**Folding spraying quadcopter, 70 L**

**Who needs it and why**
- Farm contractors who spray fields, orchards and slopes that tractors can't enter.
- A crew of two drives it from field to field, refills it and changes its battery many times a day.

**Payload and flight**
- Carries 70 L (70 kg) of spray liquid.
- No more than 75 kg with battery, tank empty.
- Hovers for 0.14 h at full take-off mass, on no more than 20 kW.
- Each rotor can pull 650 N for gusts and sharp manoeuvres.
- Follows the terrain, senses obstacles and holds its track to a few centimetres.

**Spraying**
- 40 L/min in all.
- Drop size can be changed in flight, from about 100 to about 300 µm.
- The tank's level is known in flight.

**Handling**
- Folds by hand, without tools, onto a trailer bed 2.0 m wide and 1.5 m long.
- Filler opening at least 150 mm wide and no higher than 1.0 m above ground.
- One person changes the battery without tools. Pack no heavier than 20 kg, and no live contact within reach of a finger.
- The tank comes out for cleaning and repair.

**Must fit**
- The crews' chargers: 68.4 V nominal.

**Environment**
- Outdoors, wet, in its own spray: IP66 to IEC 60529.
- -10 to 50 °C. Pesticides and fertiliser on every outer face.
- Lands on rough ground with a full tank.

**Volume and maker**
- 1,000 a year.
- The maker is a metal and plastics shop that also assembles. It lays up no composites.

## Design

**What 70 kg of liquid does to the layout**

The liquid weighs nearly as much as the craft. A first sum of the parts gives about 80 kg with battery, so I size for 150 kg at take-off: 150 × 9.81 / 4 = 368 N a rotor in hover. The 650 N peak is 1.8 times that.

The tank has to sit near the middle. If the battery took that place and the tank hung 400 mm behind, filling it would move the centre of gravity by 70 × 400 / 150 = 187 mm. I put the tank between the rails, its load 30 mm ahead of centre, the electronics in the nose and the battery 418 mm behind. The pack outweighs the nose, so the rear rotors carry somewhat more than the front ones, most of all with an empty tank; their hover torque with a full one sets the motors' rating, which is still too low.

**Rotors and power**

A 1,600 mm propeller sweeps 2.01 m². Ideal hover power is 4 × 368 N × 8.6 m/s = 12.7 kW, or about 20 kW from the battery at 63 % overall efficiency. With 1,300 mm propellers it would be 25 kW, which breaks the limit. The arms put the rotor centres 1,760 mm apart lengthwise, which leaves about 140 mm between the front and rear discs.

Large rotors turn slowly and yaw weakly. I lean each one 5° sideways about its arm, in the sense of its own reaction torque. That adds 368 × sin 5° × 1.26 m = 40 N·m of yaw per rotor. The lean lies in the drilling of the arm tube, so one straight motor mount serves all four arms.

I buy direct-drive outrunner motors of 26 N·m rated and 55 N·m peak. Hover takes 20 kW / 4 × 0.9 / 162 rad/s = 28 N·m at an estimated 1,550 rpm, so at 650 N the propeller needs about 49 N·m. The 20 mm shaft is stainless 420, hardened and ground, in two 6004 bearings. The lower bearing takes the thrust; a wave washer preloads the upper.

The blades are bought carbon, 330 g each. At 2,100 rpm one pulls 0.33 kg × 0.345 m × (220 rad/s)² = 5.5 kN. A bush with a spigot in the clamp above and another below carries this in double shear, and the M8 bolt only clamps.

**Arms that fold past each other**

The arms can't fold down: they are 870 and 895 mm long, and their axes stand 694 and 605 mm above ground. They swing level along the rails instead. Folded front and rear arms then overlap in plan, so the front pair lies 89 mm higher. Front arms fold first, and both swing into one double rest on each rail, where rubber cords hold them. With the blades turned 40° out from the arms, the folded craft is about 1.34 m long and 1.63 m wide.

The tube is bought carbon, 55 × 50 mm. Where it leaves its root it sees 650 N × 770 mm = 500 N·m, or 97 MPa. An aluminium tube of that section would weigh 0.43 kg more per arm.

The hinge carries the lift as a couple. 650 N at 880 mm is 572 N·m, and over bushes 57 mm apart that makes 10 kN on each. The 12 mm pin bends to about 490 MPa, so it is hardened 420. If one rail took the whole 582 N·m at the arm's stop face, it would see 71 MPa at its screw holes.

Motor reaction and rotor lean both try to fold the arm: 55 + 50 = 105 N·m, or 1.4 kN on the latch, 73 mm from the hinge. A plain bolt would hold, but it needs a tool and can be forgotten. I use a sprung lever whose hook passes 2° beyond centre behind a second pin, so the pull draws it shut. Its ramp latches by itself as the arm opens, and an orange catch then props the lever.

Leads and hoses run through the joint in 29 mm bushes. Loose turns inside the tube give the 110 mm of length that folding takes, and an elastic cord draws the slack back.

**Making drops**

Pressure nozzles would tie drop size to flow. Spinning discs separate the two: roughly d = 3/ω × √(σ/ρD), which gives 300 µm at 3,000 rpm and 50 µm at 18,000. Four discs take 10 L/min each. Flinging that from a 72 mm disc at 9,600 rpm takes 0.167 kg/s × (36.2 m/s)² = 218 W; the motor's 0.25 N·m gives 251 W at that speed. At 18,000 rpm the same power allows only 2.8 L/min, so fine mist is slow work. The discs hang in pairs under the rear arms, in the downwash and behind the nose sensors.

Two magnetically coupled pumps of 20 L/min screw into the sump and need no shaft seal. A closed solenoid valve at each disc stops dripping.

**Tank, battery and wet electronics**

The tank is rotationally moulded HDPE with a 3.5 mm wall, which suits a hollow body of this size at 1,000 a year. The process asks for rounded edges and creases no sharper than about 45°. Necks and bosses are turned from HDPE and spin-welded in. Four studs stand in the eyes of four 50 kg load cells, which weigh the liquid.

The pack has 18 cells in series, 68.4 V × 45 Ah = 3.08 kWh. It slides down into a guided bay, and two turn buttons hold it. The pack's live half of the connector is a touch-proof socket; the bare blades stand on the aircraft and go dead without the pack, once the speed controllers' capacitors have drained. Those, about 6 mF in all by estimate, could hold the 78 V of a full pack for long. A 1 kΩ resistor on the distribution board brings them under 60 V in 1.6 s and under 30 V in 6 s; it costs 6 W while the pack is in. Distribution board, spray board and speed controllers each have a gasketed housing, and the nose shell is only a splash guard over sealed modules.

**How the shop makes it**

Metal parts with one constant section are extrusions, sawn and machined: corner blocks, arm roots, controller carriers and motor mounts in 6061, atomizer shells and the battery case in 6063. Rails are box tube and skids are bent round tube. Collars, leg sockets, motor bases, bells and controller cases are die cast, with machining stock where a seat is turned or milled. The nose covers are ASA, moulded with draft. Most loaded mouldings are glass-filled nylon; the battery's cap and foot are flame-retardant PC-ABS. Thin flat metal parts are cut by laser.

**Assembly and service**

The frame is bonded and screwed first, then the landing gear, battery bay and nose. Each arm is built aside, with its motor as a unit, and pinned on. The rotor goes in whole, so that its shaft is in the upper bearing before the magnets reach the stator. Tank, pumps, pack and blades come last. To take the tank out, one unscrews the two pumps, which stay on their hoses, pulls four clips and lifts.

**Check against the brief**

- 70 L: met, 72 L to the brim.
- 75 kg: missed, about 80 kg by estimate. At least 5 kg must come off, plus whatever the stronger motors add, first from corner blocks, motor mounts and battery case; what they can spare has to be worked out.
- 0.14 h on 20 kW: missed in heat, by estimate. At 15 °C it uses 2.8 of 3.08 kWh, and the power has no margin; the thinner air at 50 °C takes 6 % more, about 21 kW. Even at 145 kg that stays just over 20 kW, so propellers or drives must also become more efficient; by how much has to be worked out, then tested. Full hover needs about 28 N·m a motor, a little more at the rear, against 26 rated, so motor temperature must be watched until some liquid is gone. It takes motors whose rating at 50 °C lies above the rear rotors' hover torque, still to be worked out, and they will weigh more.
- 650 N a rotor: to be tested. The hinge pin allows it, with 490 MPa against over 1,000 in hardened 420, and so does the rail, with about 180 MPa at a hole's edge against 276 in 6061-T6. The tube's 97 MPa has yet to be set against its maker's strength figure; corner blocks, glue joints, thrust and torque are still open.
- Terrain, obstacles and track: radars, lidar and satellite positioning are fitted; to be tested.
- 40 L/min: pumps and discs are rated for it; hose losses to be tested.
- 100 to 300 µm: to be tested, above all the fine end at full flow.
- Level in flight: the load cells give it; calibration to be tested.
- Folding: met, 1.34 × 1.63 m, by hand.
- Filler: met, 171 mm clear at the strainer's mouth, 845 mm high.
- Battery: no tools, met; no live contact, missed: if the pack is pulled while switched on, the aircraft's blades take 6 s to fall to 30 V by the sum above, within a finger's reach. They need a shutter or a faster drain, which the model lacks, and then a test; about 18 kg, to be weighed.
- Tank removal: met, with tools for the pumps.
- 68.4 V: met, 18 cells of 3.8 V. Whether the crews' chargers end at the pack's 78 V and fit its socket has to be asked of the buyer.
- IP66: to be tested. The terrain radar's pod has no gasket, so I buy that radar sealed to IP66 itself, and likewise the pumps, valves and flow meter, which stand in the open. So do the rotor motors, whose windings are sealed in resin. Their 6004 bearings are listed without seals and must be changed for sealed ones.
- -10 to 50 °C, chemicals and rough landings: to be tested.

Two more risks stay. No sensor tells the pilot that an arm is latched: each corner block needs one that sees the hook behind its pin, and without all four the motors mustn't start. Its seat beside the pin and the way of its lead have to be worked out, for the grommets into the nose are full. And only the pack's fuse guards the arm leads, because a blown arm fuse would drop a quadcopter. Each arm needs one all the same, sized to outlast full thrust and melt only in a short, when that rotor is lost anyway. The rating, and room for four on the distribution board, have to be worked out.

The model that follows has no latch sensors, arm fuses, stronger motors, sealed motor bearings, or shutter or faster drain for the battery connector's blades yet. It is still too heavy and, in heat, draws too much power. I won't release it without all five changes, nor above 75 kg or 20 kW unless the buyer agrees.

design.py (build123d, millimetres) builds the pieces and their assembly, and ends with product, the parts list, where each made piece names the folder of its shop programs. Its other words: joins: how the copies of a body hold; cables: drawn only; order: each copy with the way it comes from, and how far; show: about six seconds of the product at work; carries: the load of its use; yearly: how many are made in a year; spec: the ratings, loads, sizes and flows of such a product; tools: tool points with their payload; balances: it walks, flies, swims or balances. Part 1 of 5:

FILE: design.py
"""Folding spraying quadcopter, 70 L, with four rotary atomizers. X points to the nose, Y to the left."""
import math
from collections import namedtuple
from functools import cache
from itertools import combinations

from build123d import *


# ---- Layout
Station = namedtuple("Station", "x y z angle length fold")  # an arm's stop face, its angle from the long axis, its length to the rotor, its fold
FRONT = Station(327, 240, 694, 50.5, 870, 130)
REAR = Station(287, 252, 605, 48.5, 895, 134)
ROTOR_TILT, ROTOR_PHASES = 5, (1.5, -3.5, -1, 3.5)
PROP_D = 1600

# ---- Frame
RAIL_Y, RAIL_Z, RAIL_END = 212, 605, 238
BEAM_W, BEAM_H, BEAM_WALL = 30, 70, 3
RAIL_TOP = RAIL_Z + BEAM_H / 2
CROSS_X, CROSS_END = 285, 165
CROSS_FACE = CROSS_X + BEAM_W / 2
SPIGOT_L, SPIGOT_PLAY, SPIGOT_SCREWS = 45, 0.2, (12, 33)
MODULE_Y, MODULE_Z = 142, (592, 618)  # bolts of the battery bay and the nose
BLOCK_BOTTOM = 560
LUG_IN, LUG_OUT = 35.3, 45
LUG_BACK, LUG_BLEND, LUG_FILLET = 1.5, 7, 2  # the hinge lug's back, its blend into the block, and the radius at the lugs' roots
COLUMN_STEPS = ((-34, 712), (-44, 673), (-54, RAIL_TOP))  # back and floor of each step in the front block
STOP_FACE, STOP_GAP, STOP_SCREW = (-34, 15), 1, -26.5  # the screw sets how hard the latch draws
HINGE_AT, LATCH_AT, PIN_D = (15, 25), (18, -48), 12
HOOK_UNDERCUT, HOOK_RISE, HOOK_RAMP, HOOK_NOSE = 2, 3.5, 40, 10.5
HARNESS_D, HARNESS_Y, HARNESS_BUSH = 32, -4, (29, 14)  # the way through block and root; bore and length of its bushes
HARNESS_WAYS = {FRONT: (0, 48, (3, 33)), REAR: (13, 82, (6.5, 56))}  # in a block: skew, depth and where the bushes start
REST_W, REST_SCREW_X, REST_SCREW_Z = 44, 31, 20
REST_JAW, REST_CORD_D, REST_CORD_AT = 12.5, 8, (30.8, 6.6)  # rubber cords hold a folded arm past their centre
CELL_H, CELL_EYE, CELL_EYE_T, LANE_Y = 15, (168, 198), 5, 191.5  # load cell; the harness runs beside the rail
STUD_D, STUD_L, STUD_FLANGE, STUD_THREAD, STUD_PLAY, STUD_CLIP = 8, 14, (20, 2), 10, 2, 9  # the tank stands in the cells' eyes on four studs

# ---- Landing gear
SKID_D, SKID_WALL, SKID_BEND = 30, 2, 60
SKID_Y, LEG_SPLAY, LEG_RAKE, LEG_TOP_X = 287, 9, 16, 306
FOOT_X, NOTCH_X, NOTCH_H = 298, 197, 105
SOCKET_D, SOCKET_L, SOCKET_FLOOR, SOCKET_BOLT, SOCKET_FLANGE = 39, 70, 12, 48, 6
SOCKET_SCREWS = ((250, 213), (286, 177), (284, 226))
SOCKET_PLAN = ((238, 206), (238, 220), (280, 238), (318, 225), (329, 205), (322, 184), (294, 165), (277, 167))
BRACE_D, BRACE_WALL, BRACE_Z = 22, 2, {1: 345, -1: 272}
TEE_L, TEE_WALL, TEE_REACH = 64, 3, 40
POD_D, POD_L, POD_DROP, POD_WALL, POD_EYE = 90, 146, 78, 2.5, 10

# ---- Arm: x runs out along it, y toward the hinge pin
TUBE_D, TUBE_WALL, TUBE_START, TUBE_SEAM, GLUE_GAP, BORE_STOCK = 55, 2.5, 40, 335, 0.1, 0.5
ROOT_H, ROOT_BLOCK, ROOT_L, ROOT_SIDE, SLEEVE_D, ROOT_SCREW, KNUCKLE_R = 68, 74, 125, 40, 65, 58, 12
LATTICE_X, LATTICE_CELL, LATTICE_RIB, LATTICE_DEPTH = 45, (25, 30), 1.6, 4
LEVER_AT, LEVER_PIN_D, LEVER_T, LEVER_SWING, LEVER_TIP = (56, -48), 8, 16, 16, (168, -78)
EAR_IN, EAR_OUT, EAR_R = 8.2, 15, 10
SPRING_X, SPRING_SEATS, SPRING_D, SPRING_WIRE, SPRING_FREE, SPRING_COILS = 92, (-30, -61), 9, 1, 40, 10
CATCH_T, CATCH_SHOULDER, CATCH_GAP, CATCH_TURN, CATCH_LUG, LEVER_FLANK = 9.8, 10, 1, 90, 5, 8
DETENT_R, DETENT_DIMPLE, DETENT_DEPTH, BALL_D, BALL_STROKE = 8.5, (2.4, 1), 0.54, 3, 0.9  # a ball plunger sets each catch and turn button
COLLAR_W, COLLAR_D, COLLAR_EAR, FOOT_Z, FOOT_W, FOOT_SCREW, FEED_HOLE = 20, 63, 36.5, 34, 35, 12.5, 16

# ---- Arm tip: x from the rotor axis
CARRIER_X, CARRIER_L, CARRIER_D, CARRIER_FACE, CARRIER_LIP, CARRIER_LOCK = -165, 154, 62, -64, 7, 62
SLOT_COUNT, SLOT_PITCH, SLOT_W, LIP_SCREW = 7, 18, 11, 36
INNER_STEM = -263
ESC_L, ESC_H, ESC_DEPTH, ESC_WALL, ESC_LID, ESC_GASKET, ESC_SCREW = 164, 86, 30, 3, 2, 1.5, (68, 36)
FIN_H, FIN_PITCH, FIN_T = 11, 6.5, 2.4
ESC_INLET, ESC_OUTLET_Z, ESC_BOARD, ESC_BOARD_SCREW, ESC_BOARD_Z = -25, 15, (122, 72), (56, 21), 22
MOUNT_L, MOUNT_W, MOUNT_TOP, MOUNT_FLANGE, MOUNT_SIDE, MOUNT_BOLT = 100, 96, 38, 12, 32, 20
MOTOR_SCREW, GUARD_SCREW, GUARD_WALL = (36, 39), (18, 31), 2.5
BASE_D, BASE_FLANGE, BASE_TOP, TOWER_D, STATOR_SEAT, STATOR_PCD = 122, 9, 92, 52, 68, 70
BEARING_BORE, BEARING_OD, BEARING_W, BEARING_Z, PRELOAD_H = 20, 42, 12, (52, 80), 2  # 6004
BEARING_CORNER, SHAFT_FILLET = 0.6, 0.5  # the 6004's corner radius clears the fillet at the shaft's shoulder
BORE_CLIP = (44.5, 1.75, 1.85)  # DIN 472 under the lower bearing: groove, ring, groove's width
STATOR_D, STATOR_L, STATOR_HUB = 153, 28, 8
BELL_D, BELL_TOP, BELL_HUB, BELL_POSTS, RING_Z, RING_SEAT, RING_SCREW_Z = 168, 110, 104, 12, (64, 103), 160, 98.5
SPIGOT_D, PROP_PCD = 16, 38
BLADE_BOLT, BLADE_Z, BLADE_ROOT_D, BLADE_ROOT_T, BLADE_BUSH_D, BLADE_WASHER = 52, 134, 50, 14, 14, 1
CLAMP_T, CLAMP_BLOCK, UPPER_CLAMP_T, CLAMP_KEEL = 9, (50, 44), 6, (20, 5)
BUSH_SPIGOT, BUSH_SEAT = 11, 3  # the bush is fitted into both clamps
BLADE_PLAY, BLADE_SPRING = 0.15, (15, 22, 0.9, 0.25)  # a wave washer in the root takes up the play: bore, outside, height, sheet
CLAMP_GAP = (BLADE_Z - BLADE_ROOT_T / 2 - BLADE_WASHER, BLADE_Z + BLADE_ROOT_T / 2 + BLADE_PLAY + BLADE_WASHER)
BLADE_FOLD = 104
# radius, leading edge, trailing edge, thickness, pitch angle
BLADE_ROWS = ((66, 19, -19, 12, 0), (86, 20, -20, 12, 2), (115, 24, -23, 12, 10), (160, 32, -33, 11, 20), (215, 38, -43, 10, 23), (300, 42, -46, 9, 20),
              (420, 43, -40, 8, 16), (550, 42, -31, 6.5, 13), (660, 36, -23, 5, 11), (740, 25, -20, 4, 9), (780, 13, -20, 3, 8), (PROP_D / 2, 2, -21, 2, 8))

# ---- Atomizer: z from the arm's axis
STEM_D, STEM_WALL, STEM_ROOF, STEM_END, STEM_FLANGE = 42, 3, 6, -175, 4
SHELL_D, SHELL_FIN_D, SHELL_NECK, SHELL_END, SHELL_PCD = 62, 69, 24, -265, 55
SHELL_LANDS, SHELL_VENT, SHELL_VENT_Z, SHELL_SCREW_Z = range(30, 360, 60), (11, 4), -191.5, -210
ATOMIZER_MOTOR = (48, 60)  # diameter and length
FEED_H, FEED_INLET_Z, DISC_D, DISC_Z = 16, -273, 72, -296
VALVE_Z, VALVE_PAD, VALVE_SCREW, HOSE_Z, HOSE_BEND = -119, 24.5, (31, -49), -66, 32

# ---- Tank
TANK_WALL, TANK_EDGE, TANK_TOP = 3.5, 9, 801
SHOULDER_Z = RAIL_TOP + CELL_H
FILLER, FILLER_D, FILLER_TOP, LID_D = (0, 82), 196, 845, 226
VENT, VENT_D, VENT_TOP = (-110, 185), 56, 854
PUMP_AT, PUMP_Y, PUMP_SLANT, PUMP_BOSS = (192, 297), 80, 35, 10

# ---- Battery and nose
BATTERY_X, BATTERY_SIZE, BATTERY_Z, BATTERY_PORT = -418, (146, 240), (392, 663), (63, 110)
BAY_TOP, BAY_BOTTOM, BAY_HUMP, BAY_WALL, BAY_PLAY = 669, 572, 700, 3.5, 0.6
BAY_LATCH, BAY_LATCH_REACH, BAY_LATCH_T, BAY_LATCH_GAP = (-318, 76), 36, 5, 0.6  # two turn buttons over the battery's cap
PDB_BOX, PDB_DEPTH, PDB_WALL, PDB_DRAFT, PDB_LID, PDB_Z = (236, 100), 30, 3, 0.6, 2, 586  # the sealed distribution box
PDB_EAR_Y, PDB_EAR_X, PDB_FOOT = 54.5, ((56, 94), (32, 94)), (86, (36, -4))  # its lid's screws above and below, and its feet
PDB_SIZE, PDB_SCREW, PDB_T, PDB_HEIGHT = (216, 84), (60, 16), 2.4, 10  # its board
OUTLET_ROW, OUTLET_PITCH, OUTLET_NECK, OUTLET_PLUG = -31, 19.5, 11, (16, 30)  # eleven sealed sockets look forward under the cross member
ARM_PIN_HOLE, TRUNK_PIN_HOLE, TRUNK_PIN_SPREAD = 5.6, 1.8, 2.6  # for their pins
TRUNK_OUTLET, BUS_OUTLET, RADAR_OUTLET, ARM_OUTLETS = 0, 1, -1, {FRONT: (2, 3), REAR: (4, 5)}  # their places in the row
BLADE_SLOT, BLADE_SLOT_AT, FUSE_AT = (22.5, 3.4), (20, 22), (0, -14)
BLEED_AT, BLEED_SIZE, BLEED_PIN = (88, 8), (14, 60, 13), 25.5  # the resistor that drains the blades when the pack is out
PLUG_DEPTH, PLUG_SIZE, PLUG_BLADE, PLUG_SEAL = 20.5, (18, 80, 12), (3, 22, 22), 4  # the blades stand on the box
POLE_Y, POLE_Z, SIGNAL_Y = 37.5, 652, 12.5  # the pack's leads and the necks of its socket
BOX_TOP, BOX_BOTTOM, BOX_FRONT, BOX_WALL, BOX_DRAFT = 722, 565, 420, 3, 1
POST_AT, POST_TOP, LINK_AT, BOX_PANEL = (342, 165), 799, (385, 172), ((362, 394), (585, 640))
SHELF_Z, CHASSIS_T, ROOF_SCREW = 576, 2.5, (330, 112)
HOOD_RIM, HOOD_WALL, DOME_X, DOME_Z, DOME_D, DOME_H, DOME_PCD = 735, 2.5, 450, 818, 94, 122, 64
TOWERS, TOWER_TOP = ((350, -52), (350, 52), (376, 0)), 783
SEAM = ((424, HOOD_RIM), (449, 695), (526, HOOD_RIM))  # between hood and chin
CHIN_BACK, CHIN_SCREW, WALL_SCREW, RADAR_LEAN, CARRIER_FRONT = 28, (62, 122), (46, 86), 10, 58
SPRAY_BOARD, SPRAY_BOARD_Z, SPRAY_SCREW, SPRAY_SPACER = (170, 90), 663, (75, 40), 8
COVER_SIZE, COVER_DEPTH, COVER_WALL, COVER_SCREW, COVER_EAR = (182, 99), 52, 2.5, (97, (-15, 27)), 5.5  # over that board
MOTOR_PLUGS, TRUNK_PLUG, METER_PLUG = ((60, 36), (42, 36), (25, 36)), (0, 37), (-75, -7)  # on each side two atomizers and a pump
BUS_PLUG_AT = (-50, 6)  # CAN and the flight supply
CELL_PLUGS, AVIONICS_PLUGS = [(42 + 11 * k, -7) for k in range(4)], ((-40, -8), (-58, -8), (-22, -8))

PITCH = {3: 0.5, 4: 0.7, 5: 0.8, 6: 1, 8: 1.25, 10: 1.5}
CLEAR = {3: 3.4, 4: 4.5, 5: 5.5, 6: 6.6, 8: 9}
FOAM, FOAM_FITTED = 3, 2  # foam gaskets are drawn down to stops
SQUEEZE = 0.3  # of each rubber gasket
NECK_D, NECK_HOLE, PANEL_NUT = 12, 12.2, (14, 2)  # the sealed sockets have M12 x 1 necks
SHOULDER_SCREWS = {5: (4, 8, 9, 4, 2.5), 8: (6, 11, 13, 5.5, 4)}  # thread and its length, head and its height, key
UP, DOWN, FORE, AFT, LEFT, RIGHT = (0, 0, 1), (0, 0, -1), (1, 0, 0), (-1, 0, 0), (0, 1, 0), (0, -1, 0)
BOTH, CUT = (1, -1), Mode.SUBTRACT
ON = (Align.CENTER, Align.CENTER, Align.MIN)


# ---------------------------------------------------------------- Features
def sin(a):
    return math.sin(math.radians(a))


def cos(a):
    return math.cos(math.radians(a))


def tan(a):
    return sin(a) / cos(a)


def polar(r, a, centre=(0, 0)):
    return (centre[0] + r * cos(a), centre[1] + r * sin(a))


def ring_of(d, count, start=0):
    return [polar(d / 2, start + 360 * k / count) for k in range(count)]


def corners(x, y):
    return [(a * x, b * y) for a in BOTH for b in BOTH]


def both_sides(points):
    """Points of the left half, and their mirror images in reverse order."""
    return [*points, *[(p[0], -p[1], *p[2:]) for p in reversed(points) if p[1]]]


def facing(at, normal):
    return Location(Plane(tuple(at), z_dir=tuple(normal)))


def spot(place, *p):
    return tuple((place * Pos(*p)).position)


def way(place, v):
    return tuple((place * Pos(*v)).position - place.position)


def outline(points, plane=Plane.XY):
    """A closed sketch; a third number rounds that corner."""
    area = sum(a[0] * b[1] - a[1] * b[0] for a, b in zip(points, [*points[1:], points[0]]))
    with BuildSketch(plane) as sketch:
        Polygon(*[p[:2] for p in (points if area > 0 else points[::-1])], align=None)
        for x, y, r in (p for p in points if len(p) > 2):
            fillet(sketch.vertices().sort_by_distance((x, y, 0))[0], r)
    return sketch.sketch


def plate(w, h, r, z=0, at=(0, 0)):
    """A rounded rectangle at height z."""
    with BuildSketch(Plane.XY.offset(z)) as sketch:
        with Locations(at):
            RectangleRounded(w, h, r)
    return sketch.sketch


def revolved(points):
    return Solid.revolve(outline(points, Plane.XZ).face(), 360, Axis.Z)


def spun(points, at=Location(), mode=Mode.ADD):
    """Revolves an outline of (radius, height) about the z axis of at."""
    add(revolved(points).moved(at), mode=mode)


def rod(d, z0, z1, at=(0, 0), draft=0, mode=Mode.ADD):
    """An upright round of diameter d at z0 that narrows by the draft toward z1."""
    peg((*at, z0), UP if z1 > z0 else DOWN, d, abs(z1 - z0), draft, mode)


def peg(at, along, d, length, draft=0, mode=Mode.ADD):
    base = Plane(tuple(at), z_dir=tuple(along))
    add(Solid.make_cone(d / 2, d / 2 - length * tan(draft), length, base) if draft else Solid.make_cylinder(d / 2, length, base), mode=mode)


def brick(xs, ys, zs, mode=Mode.ADD):
    add(Solid.make_box(*(abs(b - a) for a, b in (xs, ys, zs)), Plane((min(xs), min(ys), min(zs)))), mode=mode)


def rib(a, b, t, z0, z1, draft=1, shorter=0, mode=Mode.ADD):
    """A drafted wall from a to b, t thick at z0; at z1 it ends so much short of b."""
    a, b = Vector(*a), Vector(*b)
    along, lean = (b - a).normalized(), abs(z1 - z0) * tan(draft)
    across = Vector(-along.Y, along.X)
    rims = [Wire.make_polygon([p + across * s * w + Vector(0, 0, z) for p, s in ((start, 1), (start, -1), (end, -1), (end, 1))])
            for z, w, start, end in ((z0, t / 2, a, b), (z1, t / 2 - lean, a + along * lean, b - along * (lean + shorter)))]
    add(Solid.make_loft(rims, True), mode=mode)


@cache
def facet_planes(points):
    """The outer planes of the convex body through these corners."""
    found, corners_ = [], [Vector(*p) for p in points]
    for a, b, c in combinations(corners_, 3):
        if (normal := (b - a).cross(c - a)).length > 1:
            for n in (normal.normalized(), -normal.normalized()):
                if all(n.dot(p - a) < 1e-6 for p in corners_) and all(n.dot(m) < 0.9997 for _, m in found):
                    found.append((a, n))
    return found


def faceted(points, inset=0, edge=0):
    """The convex body through the corners, with every facet set in by inset and its edges rounded from radius edge."""
    body = Solid.make_box(4000, 4000, 4000, Plane((-2000, -2000, -2000)))
    for origin, normal in facet_planes(tuple(points)):
        body = body.split(Plane(origin - normal * max(inset, edge), z_dir=normal), Keep.BOTTOM)
    return body.offset_3d(None, edge - inset, kind=Kind.ARC) if edge > inset else body


# A hole: kind is "drill", "flat" (flat-bottom drill), "tap" or "ream"; sink is the diameter of a countersink, fine the pitch of a fine thread.
Bore = namedtuple("Bore", "at along d depth kind through sink fine", defaults=("drill", True, 0, 0))


def pitch_of(hole):
    return hole.fine or PITCH.get(hole.d, 0)


def blind_tap(at, along, d, depth):
    return Bore(at, along, d, depth, "tap", False)


def drill(holes):
    """Cuts the holes. Threads are plain at their major diameter; a blind one is drilled three pitches deeper."""
    cutters = []
    for h in holes:
        r, deep, lead = h.d / 2, h.depth, 1.5
        side = [(r, -lead), (r, deep)] if not h.sink else [(h.sink / 2, -lead), (h.sink / 2, 0), (r, h.sink / 2 - r), (r, deep)]
        if h.kind == "tap" and not h.through:
            r, deep = r - pitch_of(h) / 2, deep + 3 * pitch_of(h)
            side += [(r, h.depth), (r, deep)]
        tip = 0 if h.through or h.kind == "flat" else r / tan(59)
        cutters.append(revolved([(0, -lead), *side, (0, deep + tip)]).moved(facing(h.at, h.along)))
    if cutters:
        add(cutters, mode=CUT)


def seats(holes, lift=0, on=Location()):
    """Where the screws of these holes bear, lift in front of their mouths."""
    return [on * facing(Vector(*h.at) - Vector(*h.along) * lift, -Vector(*h.along)) for h in holes]


def far_side(holes, depth, on=Location()):
    """Where the nuts stand."""
    return [on * facing(Vector(*h.at) + Vector(*h.along) * depth, h.along) for h in holes]


# ---------------------------------------------------------------- Standard parts
def shank(d, length):
    return [(0, -length), (0.4 * d, -length), (d / 2, 0.1 * d - length), (d / 2, 0)]


def hex_socket(across, top, depth):
    extrude(outline(ring_of(across / cos(30), 6), Plane.XY.offset(top)), -depth, mode=CUT)


@cache
def make_cap_screw(d, length):  # ISO 4762
    head, key = {3: (5.5, 2.5), 4: (7, 3), 5: (8.5, 4), 6: (10, 5), 8: (13, 6)}[d]
    with BuildPart() as screw:
        spun([*shank(d, length), (head / 2, 0), (head / 2, 0.9 * d), (0.45 * head, d), (0, d)])
        hex_socket(key, d, 0.55 * d)
    return screw.part


@cache
def make_button_screw(d, length):  # ISO 7380
    head, high, key = {3: (5.7, 1.65, 2), 4: (7.6, 2.2, 2.5), 5: (9.5, 2.75, 3), 6: (10.5, 3.3, 4)}[d]
    with BuildPart() as screw:
        spun([*shank(d, length), (head / 2, 0), (head / 2, 0.15 * high), (0.45 * head, 0.4 * high), (0.25 * head, high), (0, high)])
        hex_socket(key, high, 0.6 * high)
    return screw.part


@cache
def make_countersunk_screw(d, length):  # ISO 10642
    with BuildPart() as screw:
        spun([*shank(d, length)[:3], (d / 2, -0.62 * d), (1.12 * d, 0), (0, 0)])
        hex_socket({3: 2, 4: 2.5}[d], 0, 0.4 * d)
    return screw.part


@cache
def make_tapping_screw(d, length):
    with BuildPart() as screw:
        spun([(0, -length), (0.1 * d, -length), (d / 2, 0.8 * d - length), (d / 2, 0), (0.95 * d, 0), (0.95 * d, 0.48 * d), (0.65 * d, 0.82 * d), (0, 0.82 * d)])
        for xs, ys in (((-0.45 * d, 0.45 * d), (-0.4, 0.4)), ((-0.4, 0.4), (-0.45 * d, 0.45 * d))):
            brick(xs, ys, (0.4 * d, d), CUT)
    return screw.part


@cache
def make_lock_nut(d):  # ISO 10511
    across, high, collar = {4: (7, 3.2, 4.8), 5: (8, 4.7, 6), 6: (10, 5.2, 7)}[d]
    with BuildPart() as nut:
        extrude(outline(ring_of(across / cos(30), 6)), high)
        rod(0.94 * across, high, collar, draft=15)
        rod(d, 0, collar, mode=CUT)
    return nut.part


@cache
def make_ring(bore, outside, high):
    """A washer, spacer, gasket or bearing ring that stands on z = 0."""
    with BuildPart() as ring:
        Cylinder(outside / 2, high, align=ON)
        Cylinder(bore / 2, high, align=ON, mode=CUT)
    return ring.part


def make_insert(d, length):
    with BuildPart() as insert:
        spun([(d / 2, 0), (d / 2 + 0.5, 0), (d / 2 + 0.5, -length), (d / 2, -length)])
    return insert.part


@cache
def make_plunger():  # M5 x 12, with its nose on z = 0
    r = BALL_D / 2
    with BuildPart() as plunger:
        spun([*shank(5, 12), (r + 0.02, 0), (r + 0.02, -7.4), (0, -7.4)])
        brick((-3, 3), (-0.4, 0.4), (-12, -11.1), CUT)
    return plunger.part


@cache
def make_plunger_ball():
    with BuildPart() as ball:
        with Locations((0, 0, DETENT_DEPTH - BALL_D / 2)):
            Sphere(BALL_D / 2)
    return ball.part


def dimple(at, along):
    """The cone that a plunger's ball drops into."""
    across, deep = DETENT_DIMPLE
    spun([(0, 0), (across / 2, 0), (0, deep)], facing(at, along), CUT)


def make_r_clip():  # DIN 11024, 2 mm wire; its straight leg lies on the x axis
    wire, long = 2, 41
    grip, loop, bend, y = (STUD_D + wire) / 2 + 0.05, 2.4 * wire, 2 * wire, 3.2 * wire
    x = math.sqrt((grip + bend) ** 2 - y ** 2)
    back = -x - math.sqrt((bend + loop) ** 2 - (y - loop) ** 2)
    f, g, tip = loop / (loop + bend), grip / (grip + bend), long + back - loop - wire / 2
    with BuildPart() as clip:
        with BuildLine() as path:
            leg = Line((tip, 0), (back, 0))
            for end in ((back - f * (x + back), loop + f * (y - loop)), (-g * x, g * y), (g * x, g * y), (x + 0.77 * bend, y - 0.64 * bend)):
                leg = TangentArc(leg @ 1, end, tangent=leg % 1)
        with BuildSketch(Plane((tip, 0, 0), z_dir=AFT)):
            Circle(wire / 2)
        sweep(path=path.line)
    return clip.part


@cache
def make_wave_washer(bore, outside, high, sheet=0.5):
    def crest(r):
        return Edge.make_spline([(*polar(r, a), (high - sheet) / 2 * (1 + cos(3 * a))) for a in range(0, 360, 10)], periodic=True)

    with BuildPart() as washer:
        extrude(Face.make_surface_from_curves(crest(bore / 2), crest(outside / 2)), amount=sheet, dir=UP)
    return washer.part


def make_grommet(hole, panel, ways):
    """ways: x, y and diameter of each hole; where they fit their cables it seals and grips them."""
    lip = hole / 2 + 1.5
    with BuildPart() as grommet:
        spun([(0, 2), (lip, 2, 1), (lip, 0), (hole / 2, 0), (hole / 2, -panel), (lip, -panel), (lip, -panel - 2, 1), (0, -panel - 2)])
        for *at, d in ways:
            rod(d, -panel - 2, 2, at, mode=CUT)
    return grommet.part


@cache
def make_spacer(d, across, length):
    with BuildPart() as spacer:
        extrude(outline(ring_of(across / cos(30), 6)), length)
        rod(d, 0, length, mode=CUT)
    return spacer.part


def make_hinge_bush():  # flanged composite bush 12 x 14 x 12
    with BuildPart() as bush:
        spun([(6, 1), (10, 1), (10, 0), (7, 0), (7, -10.4), (6.8, -11), (6, -11)])
    return bush.part


def make_circlip():  # DIN 471, 12 x 1
    with BuildPart() as clip:
        rod(15.1, 0, 1)
        brick((-5, 5), (-9, -4), (0, 1))
        rod(11.5, 0, 1, mode=CUT)
        brick((-1.6, 1.6), (-10, 0), (0, 1), CUT)
        for side in BOTH:
            rod(1.7, 0, 1, (3.3 * side, -7.2), mode=CUT)
    return clip.part


@cache
def make_shoulder_screw(d, long):  # ISO 7379; it stands on its shoulder
    thread, length, head, high, key = SHOULDER_SCREWS[d]
    with BuildPart() as screw:
        spun([*shank(thread, length), (d / 2 - 0.02, 0), (d / 2 - 0.02, long), (head / 2, long), (head / 2, long + high), (0, long + high)])
        hex_socket(key, long + high, 0.55 * high)
    return screw.part


def make_stop_screw():  # ISO 4026, M8 x 12
    with BuildPart() as screw:
        spun([*shank(8, 12), (0, 0)])
        hex_socket(4, 0, 4.5)
    return screw.part


def make_clinch_nut():  # M4
    with BuildPart() as nut:
        spun([(2, -0.9), (2.7, -0.9), (2.7, 0), (3.95, 0), (3.95, 2), (2, 2)])
    return nut.part


def make_bore_circlip():  # DIN 472, 42 x 1.75
    outer = BORE_CLIP[0] / 2
    with BuildPart() as clip:
        rod(2 * outer, 0, BORE_CLIP[1])
        rod(2 * outer - 6.6, 0, BORE_CLIP[1], (0, -0.8), mode=CUT)
        for side in BOTH:
            rod(5.4, 0, BORE_CLIP[1], (6 * side, 4 - outer))
            rod(2.5, 0, BORE_CLIP[1], (6 * side, 4 - outer), mode=CUT)
        brick((-3.55, 3.55), (-outer, 0), (0, BORE_CLIP[1]), CUT)
    return clip.part


@cache
def make_bush(bore, outside, high):
    """A glued nylon bush whose rounded ends keep cables off the metal's edge."""
    r, lip = outside / 2 - 0.05, (outside - bore) / 4
    with BuildPart() as bush:
        spun([(bore / 2, 0, lip), (r, 0), (r, high), (bore / 2, high, lip)])
    return bush.part


# ---------------------------------------------------------------- Frame
def on_arm(station, u, v):
    """In the plan of a corner block: u out along the arm, v toward its hinge pin."""
    return (station.x + u * cos(station.angle) - v * sin(station.angle), station.y + u * sin(station.angle) + v * cos(station.angle))


def beam_holes(length):
    """Screw holes into the spigots, top and bottom, of a beam along x."""
    return [Bore((end * (length - s), 0, side * BEAM_H / 2), (0, 0, -side), CLEAR[6], BEAM_WALL) for side in BOTH for end in BOTH for s in SPIGOT_SCREWS]


REST_HOLES = [Bore((x, BEAM_W / 2, z), RIGHT, 3.8, BEAM_WALL) for x, z in corners(REST_SCREW_X, REST_SCREW_Z)]
MODULE_HOLES = [Bore((side * MODULE_Y, BEAM_W / 2, z - RAIL_Z), RIGHT, CLEAR[6], BEAM_W) for side in BOTH for z in MODULE_Z]
METER_HOLES = [Bore((side * 52, 0, -BEAM_H / 2), UP, 3.8, BEAM_WALL) for side in BOTH]
RAIL_HOLES = beam_holes(RAIL_END) + REST_HOLES
CROSS_HOLES = beam_holes(CROSS_END) + MODULE_HOLES + METER_HOLES


def beam(half_length, holes):
    with BuildPart() as tube:
        with BuildSketch(Plane.YZ):
            Rectangle(BEAM_W, BEAM_H)
            Rectangle(BEAM_W - 2 * BEAM_WALL, BEAM_H - 2 * BEAM_WALL, mode=CUT)
        extrude(amount=half_length, both=True)
        drill(holes)
    return tube.part


def make_side_rail():
    return beam(RAIL_END, RAIL_HOLES)


def make_cross_member():
    return beam(CROSS_END, CROSS_HOLES)


SPIGOT_W, SPIGOT_H = BEAM_W - 2 * BEAM_WALL - 2 * SPIGOT_PLAY, BEAM_H - 2 * BEAM_WALL - 2 * SPIGOT_PLAY


def block_section(station, side=1):
    """The extruded plan of a corner block: two spigots, a cable groove in the inner corner, and the lug."""
    rail_in, rail_out, cross_in, half = RAIL_Y - BEAM_W / 2, RAIL_Y + BEAM_W / 2, CROSS_X - BEAM_W / 2, SPIGOT_W / 2
    rail = [(RAIL_END, rail_in), (RAIL_END, RAIL_Y - half), (RAIL_END - SPIGOT_L, RAIL_Y - half, 3), (RAIL_END - SPIGOT_L, RAIL_Y + half, 3), (RAIL_END, RAIL_Y + half), (RAIL_END, rail_out)]
    cross = [(CROSS_FACE, CROSS_END), (CROSS_X + half, CROSS_END), (CROSS_X + half, CROSS_END - SPIGOT_L, 3), (CROSS_X - half, CROSS_END - SPIGOT_L, 3), (CROSS_X - half, CROSS_END), (cross_in, CROSS_END)]
    lug = [on_arm(station, -12, STOP_FACE[1]), (*on_arm(station, LUG_BACK, STOP_FACE[1]), LUG_BLEND), (*on_arm(station, LUG_BACK, ROOT_SIDE), 14), (*on_arm(station, 30, ROOT_SIDE), 14), (*on_arm(station, 30, -59), 11), (*on_arm(station, 7, -59), 9), on_arm(station, 0, STOP_FACE[0])]
    outer, inner = ([(262, rail_out, 10), (288, 241, 10)], [(338, 209, 10), (317, 195, 10), (CROSS_FACE, 180, 10)]) if station is FRONT else ([(246, rail_out, 6)], [(CROSS_FACE, 215, 10)])
    groove = [(cross_in, 182), (275, 190, 6), (267, 202, 6), (256, rail_in)]
    return outline([(p[0], p[1] * side, *p[2:]) for p in rail + outer + lug + inner + cross + groove], Plane.XY.offset(BLOCK_BOTTOM))


def block_holes(station, side=1):
    top, a = station.z + LUG_OUT, station.angle
    pins = [Bore((*on_arm(station, *at), top), DOWN, PIN_D, 2 * LUG_OUT, "ream") for at in (HINGE_AT, LATCH_AT)]
    places = [p for s in SPIGOT_SCREWS for p in ((RAIL_END - s, RAIL_Y), (CROSS_X, CROSS_END - s))]
    spigots = [blind_tap((*p, RAIL_Z + e * SPIGOT_H / 2), (0, 0, -e), 6, 13) for e in BOTH for p in places]
    faces = [(BLOCK_BOTTOM, UP)] if station is FRONT else [(BLOCK_BOTTOM, UP), (top, DOWN)]  # the rear block is turned over for the other side
    legs = [blind_tap((*p, z), along, 8, 16) for z, along in faces for p in SOCKET_SCREWS]
    module = [Bore((CROSS_X + SPIGOT_W / 2, MODULE_Y, z), AFT, CLEAR[6], SPIGOT_W) for z in MODULE_Z]
    skew, deep, _ = HARNESS_WAYS[station]
    harness = Bore((*on_arm(station, 3, HARNESS_Y), station.z), (-cos(a + skew), -sin(a + skew), 0), HARNESS_D, deep)
    return [h._replace(at=(h.at[0], h.at[1] * side, h.at[2]), along=(h.along[0], h.along[1] * side, h.along[2])) for h in (*pins, *spigots, *legs, *module, harness)]


def corner_block(station, side):
    """Both spigots are bonded and screwed into the beams; the two lugs take the arm's root."""
    top = station.z + LUG_OUT

    def clear(points, z0, z1):
        extrude(outline([(x, y * side) for x, y in points], Plane.XY.offset(z0)), z1 - z0, dir=UP, mode=CUT)

    def across(u0, u1):
        return [on_arm(station, u, v) for u, v in ((u0, -150), (u1, -150), (u1, 150), (u0, 150))]

    def gap(z0, z1):
        along = Vector(cos(station.angle), side * sin(station.angle))
        upright = Plane((station.x, side * station.y, station.z), x_dir=along, z_dir=along.cross(Vector(UP)))
        extrude(outline([(0, z0, LUG_FILLET), (50, z0), (50, z1), (0, z1, LUG_FILLET)], upright), 150, both=True, mode=CUT)

    with BuildPart() as block:
        extrude(block_section(station, side), top - BLOCK_BOTTOM, dir=UP)
        for z0, z1 in ((BLOCK_BOTTOM, RAIL_Z - SPIGOT_H / 2), (RAIL_Z + SPIGOT_H / 2, top)):
            clear([(RAIL_END, 400), (RAIL_END, CROSS_END), (400, CROSS_END), (400, 0), (0, 0), (0, 400)], z0, z1)
        gap(-LUG_IN, LUG_IN)
        if station is FRONT:
            gap(BLOCK_BOTTOM - station.z - LUG_FILLET, -LUG_OUT)
            for back, floor in COLUMN_STEPS:
                clear(across(-200, back), floor, top)
        drill(block_holes(station, side))
    return block.part


def make_front_block_left():
    return corner_block(FRONT, 1)


def make_front_block_right():
    return corner_block(FRONT, -1)


def make_rear_block():
    return corner_block(REAR, 1)


PIN_R, PIN_END, PIN_HEAD, CLIP_GROOVE = PIN_D / 2 - 0.02, -2 * LUG_OUT - 4, (9, 3), (5.75, -2 * LUG_OUT - 0.15, 1.3)  # groove: radius, start, width
PIN_SEAT = PIN_D / 2 + 0.02  # pressed into the upper lug
PIN_PROFILE = [(PIN_R - 0.8, PIN_END), (PIN_R, PIN_END + 1), (PIN_R, -9), (PIN_SEAT, -8), (PIN_SEAT, 0), (PIN_HEAD[0], 0), (PIN_HEAD[0], PIN_HEAD[1] - 0.6), (PIN_HEAD[0] - 0.6, PIN_HEAD[1])]


def make_hinge_pin():
    """Hardened and ground; the latch hooks on its twin."""
    floor, start, wide = CLIP_GROOVE
    with BuildPart() as pin:
        spun([(0, PIN_END), *PIN_PROFILE, (0, PIN_HEAD[1])])
        spun([(floor, start), (PIN_D, start), (PIN_D, start - wide), (floor, start - wide)], mode=CUT)
    return pin.part


def folded_y(station):
    """Where the folded arm's axis passes the middle of the rail."""
    (x, y), heading = on_arm(station, *HINGE_AT), station.angle + station.fold
    return y + x * tan(180 - heading) - HINGE_AT[1] / cos(heading)


REST_FLANGE = 4
CRADLES = [(s.z - RAIL_Z, folded_y(s) - RAIL_Y - BEAM_W / 2) for s in (REAR, FRONT)]
REST_CORDS = [(x + s * REST_CORD_AT[0], y + REST_CORD_AT[1]) for x, y in CRADLES for s in BOTH]
ARM_REST_HOLES = [Bore((z, REST_FLANGE, x), RIGHT, 5.2, REST_FLANGE) for x, z in corners(REST_SCREW_X, REST_SCREW_Z)]


def make_arm_rest(drilled=True):
    """Two cradles for the folded arms, on a web with a grid of ribs. x is up, y stands off the rail, z runs along it."""
    high, tip, r, half = CRADLES[1][0], max(y for _, y in CRADLES) + REST_JAW, TUBE_D / 2 + 1, REST_W / 2

    def rim(inset):
        corners_ = [(inset - 40, inset, 5), (high + 20 - inset / 2, inset, 8), (high + 40 - inset, 22 + inset / 2, 10), (high + 38 - inset, tip - inset), (inset - 38, tip - inset), (inset - 42, 30, 12)]
        return outline(corners_, Plane.XY.offset(1.5 * bool(inset)))

    def cradles(wall, draft):
        for x, y in CRADLES:
            extrude(plate(2 * (r + wall), 120 + 2 * wall, r + wall - 0.01, 0, (x, y + 60 - r)), half + 2, taper=draft, mode=CUT)
        for p in REST_CORDS:
            rod(REST_CORD_D + 0.1 + 1.8 * wall, 0, half + 2, p, draft, CUT)

    with BuildPart() as pockets:
        extrude(rim(3.5), half, dir=UP, taper=-0.6)
        cradles(3.2, 0.6)
        with Locations((high / 2, 0)), GridLocations(high / 4, 0, 7, 1):
            rib((0, 0), (0, tip), 2.6, 0, half + 2, 0.6, mode=CUT)
        rib((-50, 19), (high + 50, 19), 2.6, 0, half + 2, 0.6, mode=CUT)
    with BuildPart() as rest:
        extrude(rim(0), half, dir=UP, taper=0.6)
        add([pocket for pocket in pockets.solids() if pocket.volume > 200], mode=CUT)
        cradles(0, -0.6)
        rib((-30, REST_FLANGE / 2), (30, REST_FLANGE / 2), REST_FLANGE, 0, REST_SCREW_X + 8, 0.5)
        mirror(about=Plane.XY)
        if drilled:
            drill(ARM_REST_HOLES)
    return rest.part


def make_rest_cord():
    with BuildPart() as cord:
        Cylinder(REST_CORD_D / 2, REST_W)
    return cord.part


LOAD_CELL_HOLES = [Bore((RAIL_END - s, RAIL_Y, RAIL_TOP + 6), DOWN, CLEAR[6], 6) for s in SPIGOT_SCREWS]
CELL_TOP, CELL_ROOT = SHOULDER_Z - STUD_FLANGE[1], CELL_EYE[0] + 22
CELL_EYE_HOLE = Bore((*CELL_EYE, CELL_TOP), DOWN, STUD_D + 2 * STUD_PLAY, CELL_EYE_T, sink=STUD_D + 2 * STUD_PLAY + 2)


def make_load_cell(side):
    """A cranked bending beam: its foot shares the rail's screws, and the eye in its free end takes a stud of the tank."""
    with BuildPart() as cell:
        brick((RAIL_END - 42, RAIL_END - 2), (side * (RAIL_Y - 11), side * (RAIL_Y + 11)), (RAIL_TOP, RAIL_TOP + 6))
        for start, under in ((CELL_ROOT, RAIL_TOP + 1.5), (CELL_EYE[0] - 14, CELL_TOP - CELL_EYE_T)):
            brick((start, RAIL_END - 40), (side * (CELL_EYE[1] - 9), side * (RAIL_Y + 11)), (under, CELL_TOP))
        drill([h._replace(at=(h.at[0], side * h.at[1], h.at[2])) for h in (*LOAD_CELL_HOLES, CELL_EYE_HOLE)])
    return cell.part


# ---------------------------------------------------------------- Landing gear
SKID_PLANE = Pos(0, SKID_Y, SKID_D / 2) * Rot(90 + LEG_SPLAY, 0, 0)  # the left skid lies in its xy plane
LEG_TOP_H = (BLOCK_BOTTOM - SKID_D / 2) / cos(LEG_SPLAY)


def leg_at(down):
    """A point of the leg's centre line in the skid's plane, so far under the frame."""
    return (LEG_TOP_X + down * sin(LEG_RAKE), LEG_TOP_H - down * cos(LEG_RAKE))


SKID_HALF = [leg_at(SOCKET_FLOOR), leg_at(LEG_TOP_H / cos(LEG_RAKE)), (FOOT_X, 0), (NOTCH_X, NOTCH_H)]
SKID_PATH = [*SKID_HALF, *[(-x, y) for x, y in reversed(SKID_HALF)]]


def leg_frame(end, side, down):
    """On a leg's centre line, z up the leg and y toward the other skid."""
    def point(d):
        x, y, z = spot(SKID_PLANE, *leg_at(d), 0)
        return Vector(end * x, side * y, z)

    up = (point(0) - point(100)).normalized()
    return Location(Plane(point(down), x_dir=Vector(0, -side, 0).cross(up), z_dir=up))


def tee_down(end):
    return (BLOCK_BOTTOM - BRACE_Z[end]) / cos(LEG_SPLAY) / cos(LEG_RAKE)


def skid_holes(side):
    back = (SKID_PLANE if side > 0 else Rot(0, 0, 180) * SKID_PLANE).inverse()
    frames = [back * leg_frame(end, side, down) for end in BOTH for down in (SOCKET_BOLT, tee_down(end))]
    return [Bore(spot(f, SKID_D / 2, 0, 0), way(f, AFT), CLEAR[5], SKID_D) for f in frames]


def make_skid(side=1):
    with BuildPart() as skid:
        with BuildLine() as path:
            FilletPolyline(*SKID_PATH, radius=SKID_BEND)
        with BuildSketch(Plane((*SKID_PATH[0], 0), z_dir=Vector(*SKID_PATH[1]) - Vector(*SKID_PATH[0]))):
            Circle(SKID_D / 2)
            Circle(SKID_D / 2 - SKID_WALL, mode=CUT)
        sweep(path=path.line)
        drill(skid_holes(side))
    return skid.part


def socket_holes(side):
    """In the frame of the front leg on that side."""
    back = leg_frame(1, side, 0).inverse()
    screws = [Bore(spot(back, x, side * y, BLOCK_BOTTOM - SOCKET_FLANGE), way(back, UP), CLEAR[8], SOCKET_FLANGE) for x, y in SOCKET_SCREWS]
    faces = [Bore((s * (SOCKET_D / 2), 0, -SOCKET_BOLT), (-s, 0, 0), 11, 1.5, "flat", False) for s in BOTH]
    tube = Bore((0, 0, -SOCKET_L), UP, SKID_D + 0.5, SOCKET_L - SOCKET_FLOOR, "flat", False)
    return [*screws, tube, *faces, Bore((SOCKET_D / 2 - 1.5, 0, -SOCKET_BOLT), AFT, CLEAR[5], SOCKET_D - 3)]


def socket_face(side):
    """The frame's underside, seen from the leg."""
    return Plane(leg_frame(1, side, 0).inverse() * Pos(0, 0, BLOCK_BOTTOM))


def make_leg_socket(side=1, drilled=True):
    back, face = leg_frame(1, side, 0).inverse(), socket_face(side)
    plan = [(x, side * y) for x, y in SOCKET_PLAN]
    low = [Vector(spot(back, x, y, BLOCK_BOTTOM)) - Vector(0, 0, SOCKET_FLANGE / face.z_dir.Z) for x, y in plan]
    middle = sum(low, Vector()) / len(low)
    with BuildPart() as socket:
        add(Solid.make_loft([Wire.make_polygon([spot(back, x, y, BLOCK_BOTTOM) for x, y in plan]), Wire.make_polygon([p + (middle - p) * 0.012 for p in low])], True))
        rod(SOCKET_D + 2.8, 10, -SOCKET_L, draft=1)
        rib((0, 0), spot(back, 262, side * 195, BLOCK_BOTTOM)[:2], 5, 16, -50, 1, 30)
        split(bisect_by=face, keep=Keep.BOTTOM)
        rod(SKID_D, -SOCKET_L, -SOCKET_FLOOR - 0.4, draft=0.7, mode=CUT)
        rod(SKID_D, 4.6 - SOCKET_FLOOR, 10, draft=-3, mode=CUT)
        if drilled:
            drill(socket_holes(side))
    return socket.part


TEE_SIDE = SKID_D / 2 + TEE_WALL + 0.1
TEE_SLOPE = math.degrees(math.asin(sin(LEG_SPLAY) * cos(LEG_RAKE)))  # the brace stands so far off square to the leg
TEE_EYE = polar(TEE_REACH, TEE_SLOPE)
TEE_EAR = BRACE_D / 2 + 0.1 + TEE_WALL
TEE_HOLES = [Bore((TEE_SIDE, 0, 0), AFT, CLEAR[5], 2 * TEE_SIDE), Bore((TEE_EAR, *TEE_EYE), AFT, CLEAR[5], 2 * TEE_EAR)]
TEE_BORE = Bore((0, 0, TEE_L / 2), DOWN, SKID_D + 0.5, TEE_L, "flat")
TEE_GUSSET = [(TEE_SIDE + 1, -TEE_L / 2), (TEE_EYE[0] + 12, TEE_EYE[1] - 10, 6), (TEE_EYE[0] + 12, TEE_EYE[1] + 10, 6), (TEE_SIDE + 1, TEE_L / 2)]


def tee_section():
    with BuildSketch(Plane.XY.offset(-TEE_L / 2)) as section:
        Circle(TEE_SIDE)
        RectangleRounded(2 * TEE_SIDE, 11, 1)
        with Locations(*[(s * (TEE_EAR - TEE_WALL / 2), 0) for s in BOTH]):
            Rectangle(TEE_WALL, TEE_EYE[0] + 13, align=(Align.CENTER, Align.MIN))
        Circle(TEE_BORE.d / 2 - BORE_STOCK, mode=CUT)
    return section.sketch


def make_brace_tee():
    with BuildPart() as tee:
        extrude(tee_section(), TEE_L)
        extrude(outline([(-30, -TEE_L / 2), *TEE_GUSSET, (-30, TEE_L / 2)], Plane.YZ), 30, both=True, mode=Mode.INTERSECT)
        drill([TEE_BORE, *TEE_HOLES])
    return tee.part


def brace_frame(end):
    """In the middle of a brace: y along it, x along its bolts."""
    leg = leg_frame(end, -1, tee_down(end))
    return Location(Plane((leg.position.X, 0, leg.position.Z), x_dir=way(leg, FORE), z_dir=Vector(way(leg, FORE)).cross(Vector(LEFT))))


def brace_reach(end):
    return leg_frame(end, 1, tee_down(end)).position.Y - TEE_REACH


POD_EYE_Y = (POD_L - POD_EYE) / 2


def brace_holes(end):
    bolts = [Bore((BRACE_D / 2, s * brace_reach(end), 0), AFT, CLEAR[5], BRACE_D) for s in BOTH]
    top = way(brace_frame(end).inverse(), UP)
    pod = [Bore(tuple(Vector(top) * BRACE_D / 2 + Vector(0, s * POD_EYE_Y, 0)), tuple(-Vector(top)), 2.8, BRACE_WALL + 1) for s in BOTH]
    return bolts + pod * (end < 0)


def make_brace(end=1):
    with BuildPart() as brace:
        with BuildSketch(Plane.XZ):
            Circle(BRACE_D / 2)
            Circle(BRACE_D / 2 - BRACE_WALL, mode=CUT)
        extrude(amount=brace_reach(end) + 12, both=True)
        drill(brace_holes(end))
    return brace.part


POD_INSIDE = POD_L / 2 - POD_WALL
POD_WAY = Bore((0, POD_D / 2, -45), RIGHT, 6, POD_WALL + 1)
POD_LOCK = [Bore((0, POD_DROP + BRACE_D / 2 + 3.4, POD_EYE / 2), RIGHT, 3.8, 4)]
POD_RADAR_HOLES = [Bore((x, 0, 0), UP, CLEAR[4], POD_WALL) for x in (-20, 20)]


def make_pod_cap(drilled=True):
    """A shallow cup on z = 0 that takes the tube's end, with the eye that hangs it on the brace."""
    r = POD_D / 2 + 0.2
    with BuildPart() as cap:
        spun([(0, 0), (r + POD_WALL, 0, 2), (r + POD_WALL + 0.2, POD_EYE), (r + 0.15, POD_EYE), (r, POD_WALL), (0, POD_WALL)])
        rod(BRACE_D + 7, POD_EYE, 0, (0, POD_DROP), 1)
        for x in (-7, 7):
            rib((x, r + 0.6), (x, POD_DROP - 10), 3, POD_EYE, 0)
        rod(BRACE_D + 0.2, POD_EYE, 0, (0, POD_DROP), -1, CUT)
        drill(POD_RADAR_HOLES + POD_LOCK * drilled)
    return cap.part


def make_pod_tube():
    with BuildPart() as tube:
        Cylinder(POD_D / 2, 2 * POD_INSIDE)
        Cylinder(POD_D / 2 - POD_WALL, 2 * POD_INSIDE, mode=CUT)
        drill([POD_WAY])
    return tube.part


def make_terrain_radar():
    with BuildPart() as radar:
        extrude(plate(66, 44, 6), POD_INSIDE, both=True)
        drill([blind_tap((*h.at[:2], s * POD_INSIDE), (0, 0, -s), 4, 8) for h in POD_RADAR_HOLES for s in BOTH])
    return radar.part


# ---------------------------------------------------------------- Arm root and latch
ROOT_HOLES = [Bore((*HINGE_AT, ROOT_H / 2), DOWN, PIN_D + 2, ROOT_H, "ream"), Bore((*LEVER_AT, EAR_OUT), DOWN, LEVER_PIN_D, 2 * EAR_OUT, "ream"),
              Bore((SPRING_X, -SLEEVE_D / 2, 0), LEFT, SPRING_D + 0.5, SLEEVE_D / 2 + SPRING_SEATS[0], "flat", False)]
ROOT_TAPS = [Bore((ROOT_SCREW, 0, s * ROOT_H / 2), (0, 0, -s), 6, (ROOT_H - TUBE_D) / 2 + 1, "tap") for s in BOTH]  # their screws lock the bonded tube, and leave its bore free
STOP_TAP = blind_tap((STOP_GAP, STOP_SCREW, 0), FORE, 8, 15)
EAR_START = LEVER_AT[0] - 16
EAR_PLAN = [(EAR_START, STOP_FACE[0], 7.5), (EAR_START + 7, LEVER_AT[1] - EAR_R, 6)]
SOCKET_PROFILE = [(TUBE_D / 2 + GLUE_GAP + 1, ROOT_L), (TUBE_D / 2 + GLUE_GAP, ROOT_L - 1), (TUBE_D / 2 + GLUE_GAP, TUBE_START)]


def root_section():
    half, inner, tip = ROOT_H / 2, STOP_FACE[0], LEVER_AT[1] - EAR_R
    with BuildSketch(Plane.YZ.offset(STOP_GAP)) as section:
        add(outline(both_sides([(inner, EAR_IN), (tip, EAR_IN), (tip, EAR_OUT), (inner, EAR_OUT), (inner, half, 5), (ROOT_SIDE, half, 1)])))
        with Locations((HARNESS_Y, 0)):
            Circle(HARNESS_D / 2, mode=CUT)
    return section.sketch

def lattice():
    """Sixteen three-cornered pockets between crossed ribs, as (x, z)."""
    (w, h), pockets = LATTICE_CELL, []
    for cx, cz in corners(w / 2 + LATTICE_RIB / 2, h / 2 + LATTICE_RIB / 2):
        rim = [(LATTICE_X + cx + a * w / 2, cz + b * h / 2) for a, b in ((1, 1), (-1, 1), (-1, -1), (1, -1))]
        for p, q in zip(rim, rim[1:] + rim[:1]):
            three = [Vector(*p), Vector(*q), Vector(LATTICE_X + cx, cz)]
            sides = [(three[k - 1] - three[k - 2]).length for k in range(3)]
            centre = sum((v * s for v, s in zip(three, sides)), Vector()) / sum(sides)
            inscribed = (three[1] - three[0]).cross(three[2] - three[0]).length / sum(sides)
            pockets.append([(*tuple(centre + (v - centre) * (1 - LATTICE_RIB / 2 / inscribed))[:2], 1.6) for v in three])
    return pockets


def lattice_faces():
    return [outline(p, Plane.XZ.offset(-ROOT_SIDE)).face() for p in lattice()]


def ear_scrap():
    """What the mill takes off the ears."""
    return outline([(-20, -80), (-20, STOP_FACE[0]), *EAR_PLAN, (EAR_START + 22, LEVER_AT[1] - EAR_R), (EAR_START + 22, -80)])


def make_arm_root():
    with BuildPart() as root:
        extrude(root_section(), ROOT_BLOCK - STOP_GAP)
        peg((ROOT_BLOCK, 0, 0), FORE, SLEEVE_D, ROOT_L - ROOT_BLOCK)
        spun([(0, TUBE_START), *SOCKET_PROFILE[::-1], (0, ROOT_L)], Rot(0, 90, 0), CUT)
        extrude(ear_scrap(), ROOT_H, both=True, mode=CUT)
        extrude(outline([(STOP_GAP, -80), (STOP_GAP, ROOT_SIDE, KNUCKLE_R), (ROOT_L, ROOT_SIDE), (ROOT_L, -80)]), ROOT_H, both=True, mode=Mode.INTERSECT)
        extrude(lattice_faces(), LATTICE_DEPTH, dir=RIGHT, mode=CUT)
        drill([*ROOT_HOLES, *ROOT_TAPS, STOP_TAP])
    return root.part


LEVER_DETENT = (LEVER_TIP[0] - DETENT_R, LEVER_TIP[1])
LEVER_HOLES = [Bore((*LEVER_AT, LEVER_T / 2), DOWN, LEVER_PIN_D + 0.03, LEVER_T, "ream"), Bore((*LEVER_TIP, LEVER_T / 2), DOWN, 4, LEVER_T, "tap"),
               Bore((*LEVER_DETENT, LEVER_T / 2), DOWN, 5, LEVER_T, "tap"), Bore((SPRING_X, SPRING_SEATS[1] + 6, 0), RIGHT, SPRING_D + 0.5, 6, "flat", False)]


def lever_outline():
    """The hook's face lies past centre behind the latch pin, so that the arm's pull draws it shut; its nose ramps over the pin as the arm opens.

    The toe stops the spring, and the heel stops the squeeze."""
    (px, py), r, side, flank = LATCH_AT, PIN_D / 2, STOP_FACE[0], LEVER_TIP[1] - LEVER_FLANK
    heel = polar(math.hypot(16, 14), math.degrees(math.atan2(14, 16)) - LEVER_SWING, LEVER_AT)
    tip, floor = [(px - r / cos(HOOK_UNDERCUT) + rise * tan(HOOK_UNDERCUT), py + rise) for rise in (HOOK_RISE, -r - 0.5)]
    hook = [(4, -63, 8), (0, tip[1] - HOOK_NOSE * tan(HOOK_RAMP), 2), (HOOK_NOSE, tip[1], 1), (*tip, 0.8), (*floor, 5.5), (31, floor[1], 8), (37, side, 2), (43, side, 6)]
    handle = [heel, (81, -55, 5), (102, -55, 10), (146, -70, 20), (LEVER_TIP[0] + 17, -72.5, 6), (LEVER_TIP[0] + 17, flank, 6), (148, flank, 20), (98, -68, 20), (64, -63, 20)]
    return outline(hook + handle, Plane.XY.offset(-LEVER_T / 2))


def make_latch_lever():
    with BuildPart() as lever:
        extrude(lever_outline(), LEVER_T, dir=UP)
        drill(LEVER_HOLES)
    return lever.part


def make_safety_catch():
    """A turn button that props the lever against the collar. Its lug meets the lever's flank at both ends of a quarter turn, and a dimple holds it at each."""
    reach, lug = -LEVER_TIP[1] - FOOT_Z - CATCH_GAP, -LEVER_FLANK - CATCH_LUG / 2
    with BuildPart() as catch:
        with BuildSketch():
            Circle(DETENT_R + 2.5)
            add(outline([(-5, 0), (-4, 24, 30), (-7.5, reach - 4, 3), (-7.5, reach - 0.6, 1), (0, reach, 30), (7.5, reach - 0.6, 1), (7.5, reach - 4, 3), (4, 24, 30), (5, 0)]))
            SlotCenterPoint((lug / 2, lug / 2), (lug, lug), CATCH_LUG + 2)
        extrude(amount=3)
        rod(11, 0, CATCH_T, draft=1)
        rib((0, 4), (0, reach - 2), 3, 0, CATCH_T)
        rib((-6, reach - 2.2), (6, reach - 2.2), 3, 0, CATCH_T)
        rib((0, -4), (0, -16), 3, 0, CATCH_T)  # the finger's tab
        rod(CATCH_LUG, 0, -4, (lug, lug), 1)
        rod(5.2, CATCH_T, 0, draft=-0.6, mode=CUT)
        for angle in (0, -CATCH_TURN):
            dimple((*polar(DETENT_R, angle), 0), UP)
    return catch.part


def make_latch_spring():
    return make_ring(SPRING_D - 2 * SPRING_WIRE, SPRING_D, SPRING_SEATS[0] - SPRING_SEATS[1])


def foot_holes():
    """Under a collar or a motor mount: the stem's screws, and the way of its hose and lead."""
    deep = FOOT_Z - TUBE_D / 2
    return [*[Bore((0, s * FOOT_SCREW, -FOOT_Z), UP, 4, deep + 5, "tap") for s in BOTH], Bore((0, 0, -FOOT_Z), UP, FEED_HOLE, deep + 2, "flat")]


COLLAR_EAR_W = 7
COLLAR_HOLES = [*foot_holes(), Bore((0, COLLAR_EAR_W, COLLAR_EAR), RIGHT, CLEAR[4], COLLAR_EAR_W), Bore((0, -1.5, COLLAR_EAR), RIGHT, 4, COLLAR_EAR_W - 1.5, "tap")]


def make_collar(machined=True):
    """A slit clamp: by the root it backs the safety catch, by the carrier it hangs the inner atomizer. Bore and foot are cast with stock."""
    half, foot = COLLAR_W / 2, FOOT_Z + 0.6
    with BuildPart() as collar:
        peg((0, 0, 0), FORE, COLLAR_D, half, 1.5)
        for wide, long in ((FOOT_W / 2, 4), (FEED_HOLE / 2 + 1.5, half)):
            extrude(outline([(-wide, -foot + 0.2 * (long < half), 1), (wide, -foot + 0.2 * (long < half), 1), (wide, -20), (-wide, -20)], Plane.YZ), long, dir=FORE, taper=1)
        extrude(outline([(-COLLAR_EAR_W, 26), (COLLAR_EAR_W, 26), (COLLAR_EAR_W, COLLAR_EAR + 5.5, 2), (-COLLAR_EAR_W, COLLAR_EAR + 5.5, 2)], Plane.YZ), half, dir=FORE, taper=1)
        extrude(outline([(-1.5, 20), (1.5, 20), (1.5, 50), (-1.5, 50)], Plane.YZ), half, dir=FORE, taper=-2, mode=CUT)
        spun([(0, 0), (TUBE_D / 2 - 0.4, 0), (TUBE_D / 2 - 0.2, half - 1.4), (TUBE_D / 2 + 1, half), (0, half)], Rot(0, 90, 0), CUT)
        mirror(about=Plane.YZ)
        if machined:
            peg((-half, 0, 0), FORE, TUBE_D, COLLAR_W, mode=CUT)
            split(bisect_by=Plane.XY.offset(-FOOT_Z), keep=Keep.TOP)
            drill(COLLAR_HOLES)
    return collar.part


def tube_length(station):
    return station.length + MOUNT_L / 2 - TUBE_START


def make_arm_tube(station, hand):
    """Carbon tube, bought cut and drilled: the shop lays up no composites. A fine seam runs round it a third of the way along from the root."""
    carrier, tip = Pos(station.length + CARRIER_X, 0, 0), Pos(station.length, 0, 0) * Rot(-hand * ROTOR_TILT, 0, 0)
    ways = [(Location(), (ROOT_SCREW, 0, -40), UP, 6.2, 80), (carrier, (CARRIER_LOCK, 0, -40), UP, 5.2, 80), (carrier, (ESC_INLET, 0, 0), (0, -hand, 0), 22, 40)]
    ways += [(tip, (s * MOUNT_BOLT, 40, 0), RIGHT, CLEAR[6], 80) for s in BOTH] + [(tip, (x, 0, 0), DOWN, FEED_HOLE, 40) for x in (INNER_STEM, 0) if station is REAR]
    r, end = TUBE_D / 2, TUBE_START + tube_length(station)
    with BuildPart() as tube:
        spun([(r - TUBE_WALL, TUBE_START), (r, TUBE_START), (r, TUBE_SEAM - 1), (r - 0.4, TUBE_SEAM), (r, TUBE_SEAM + 0.3), (r, end), (r - TUBE_WALL, end)], Rot(0, 90, 0))
        for place, at, along, d, deep in ways:
            peg(spot(place, *at), way(place, along), d, deep, mode=CUT)
    return tube.part


# ---------------------------------------------------------------- Speed controller
CARRIER_FLAT = 34
CARRIER_LOCKS = [Bore((CARRIER_LOCK, 0, s * CARRIER_FLAT), (0, 0, -s), 5, CARRIER_FLAT - TUBE_D / 2 + 1, "tap") for s in BOTH]
CARRIER_TAPS = [Bore((x, CARRIER_FACE, z), LEFT, 4, CARRIER_LIP, "tap") for x, z in corners(*ESC_SCREW)]
LIP_TAPS = [blind_tap((x * LIP_SCREW, CARRIER_FACE + CARRIER_LIP / 2, s * ESC_H / 2), (0, 0, -s), 3, 7) for s in BOTH for x in BOTH]
CARRIER_HOLES = [*CARRIER_LOCKS, *CARRIER_TAPS, *LIP_TAPS, Bore((ESC_INLET, -CARRIER_D / 2, 0), LEFT, 22, 8, "flat")]
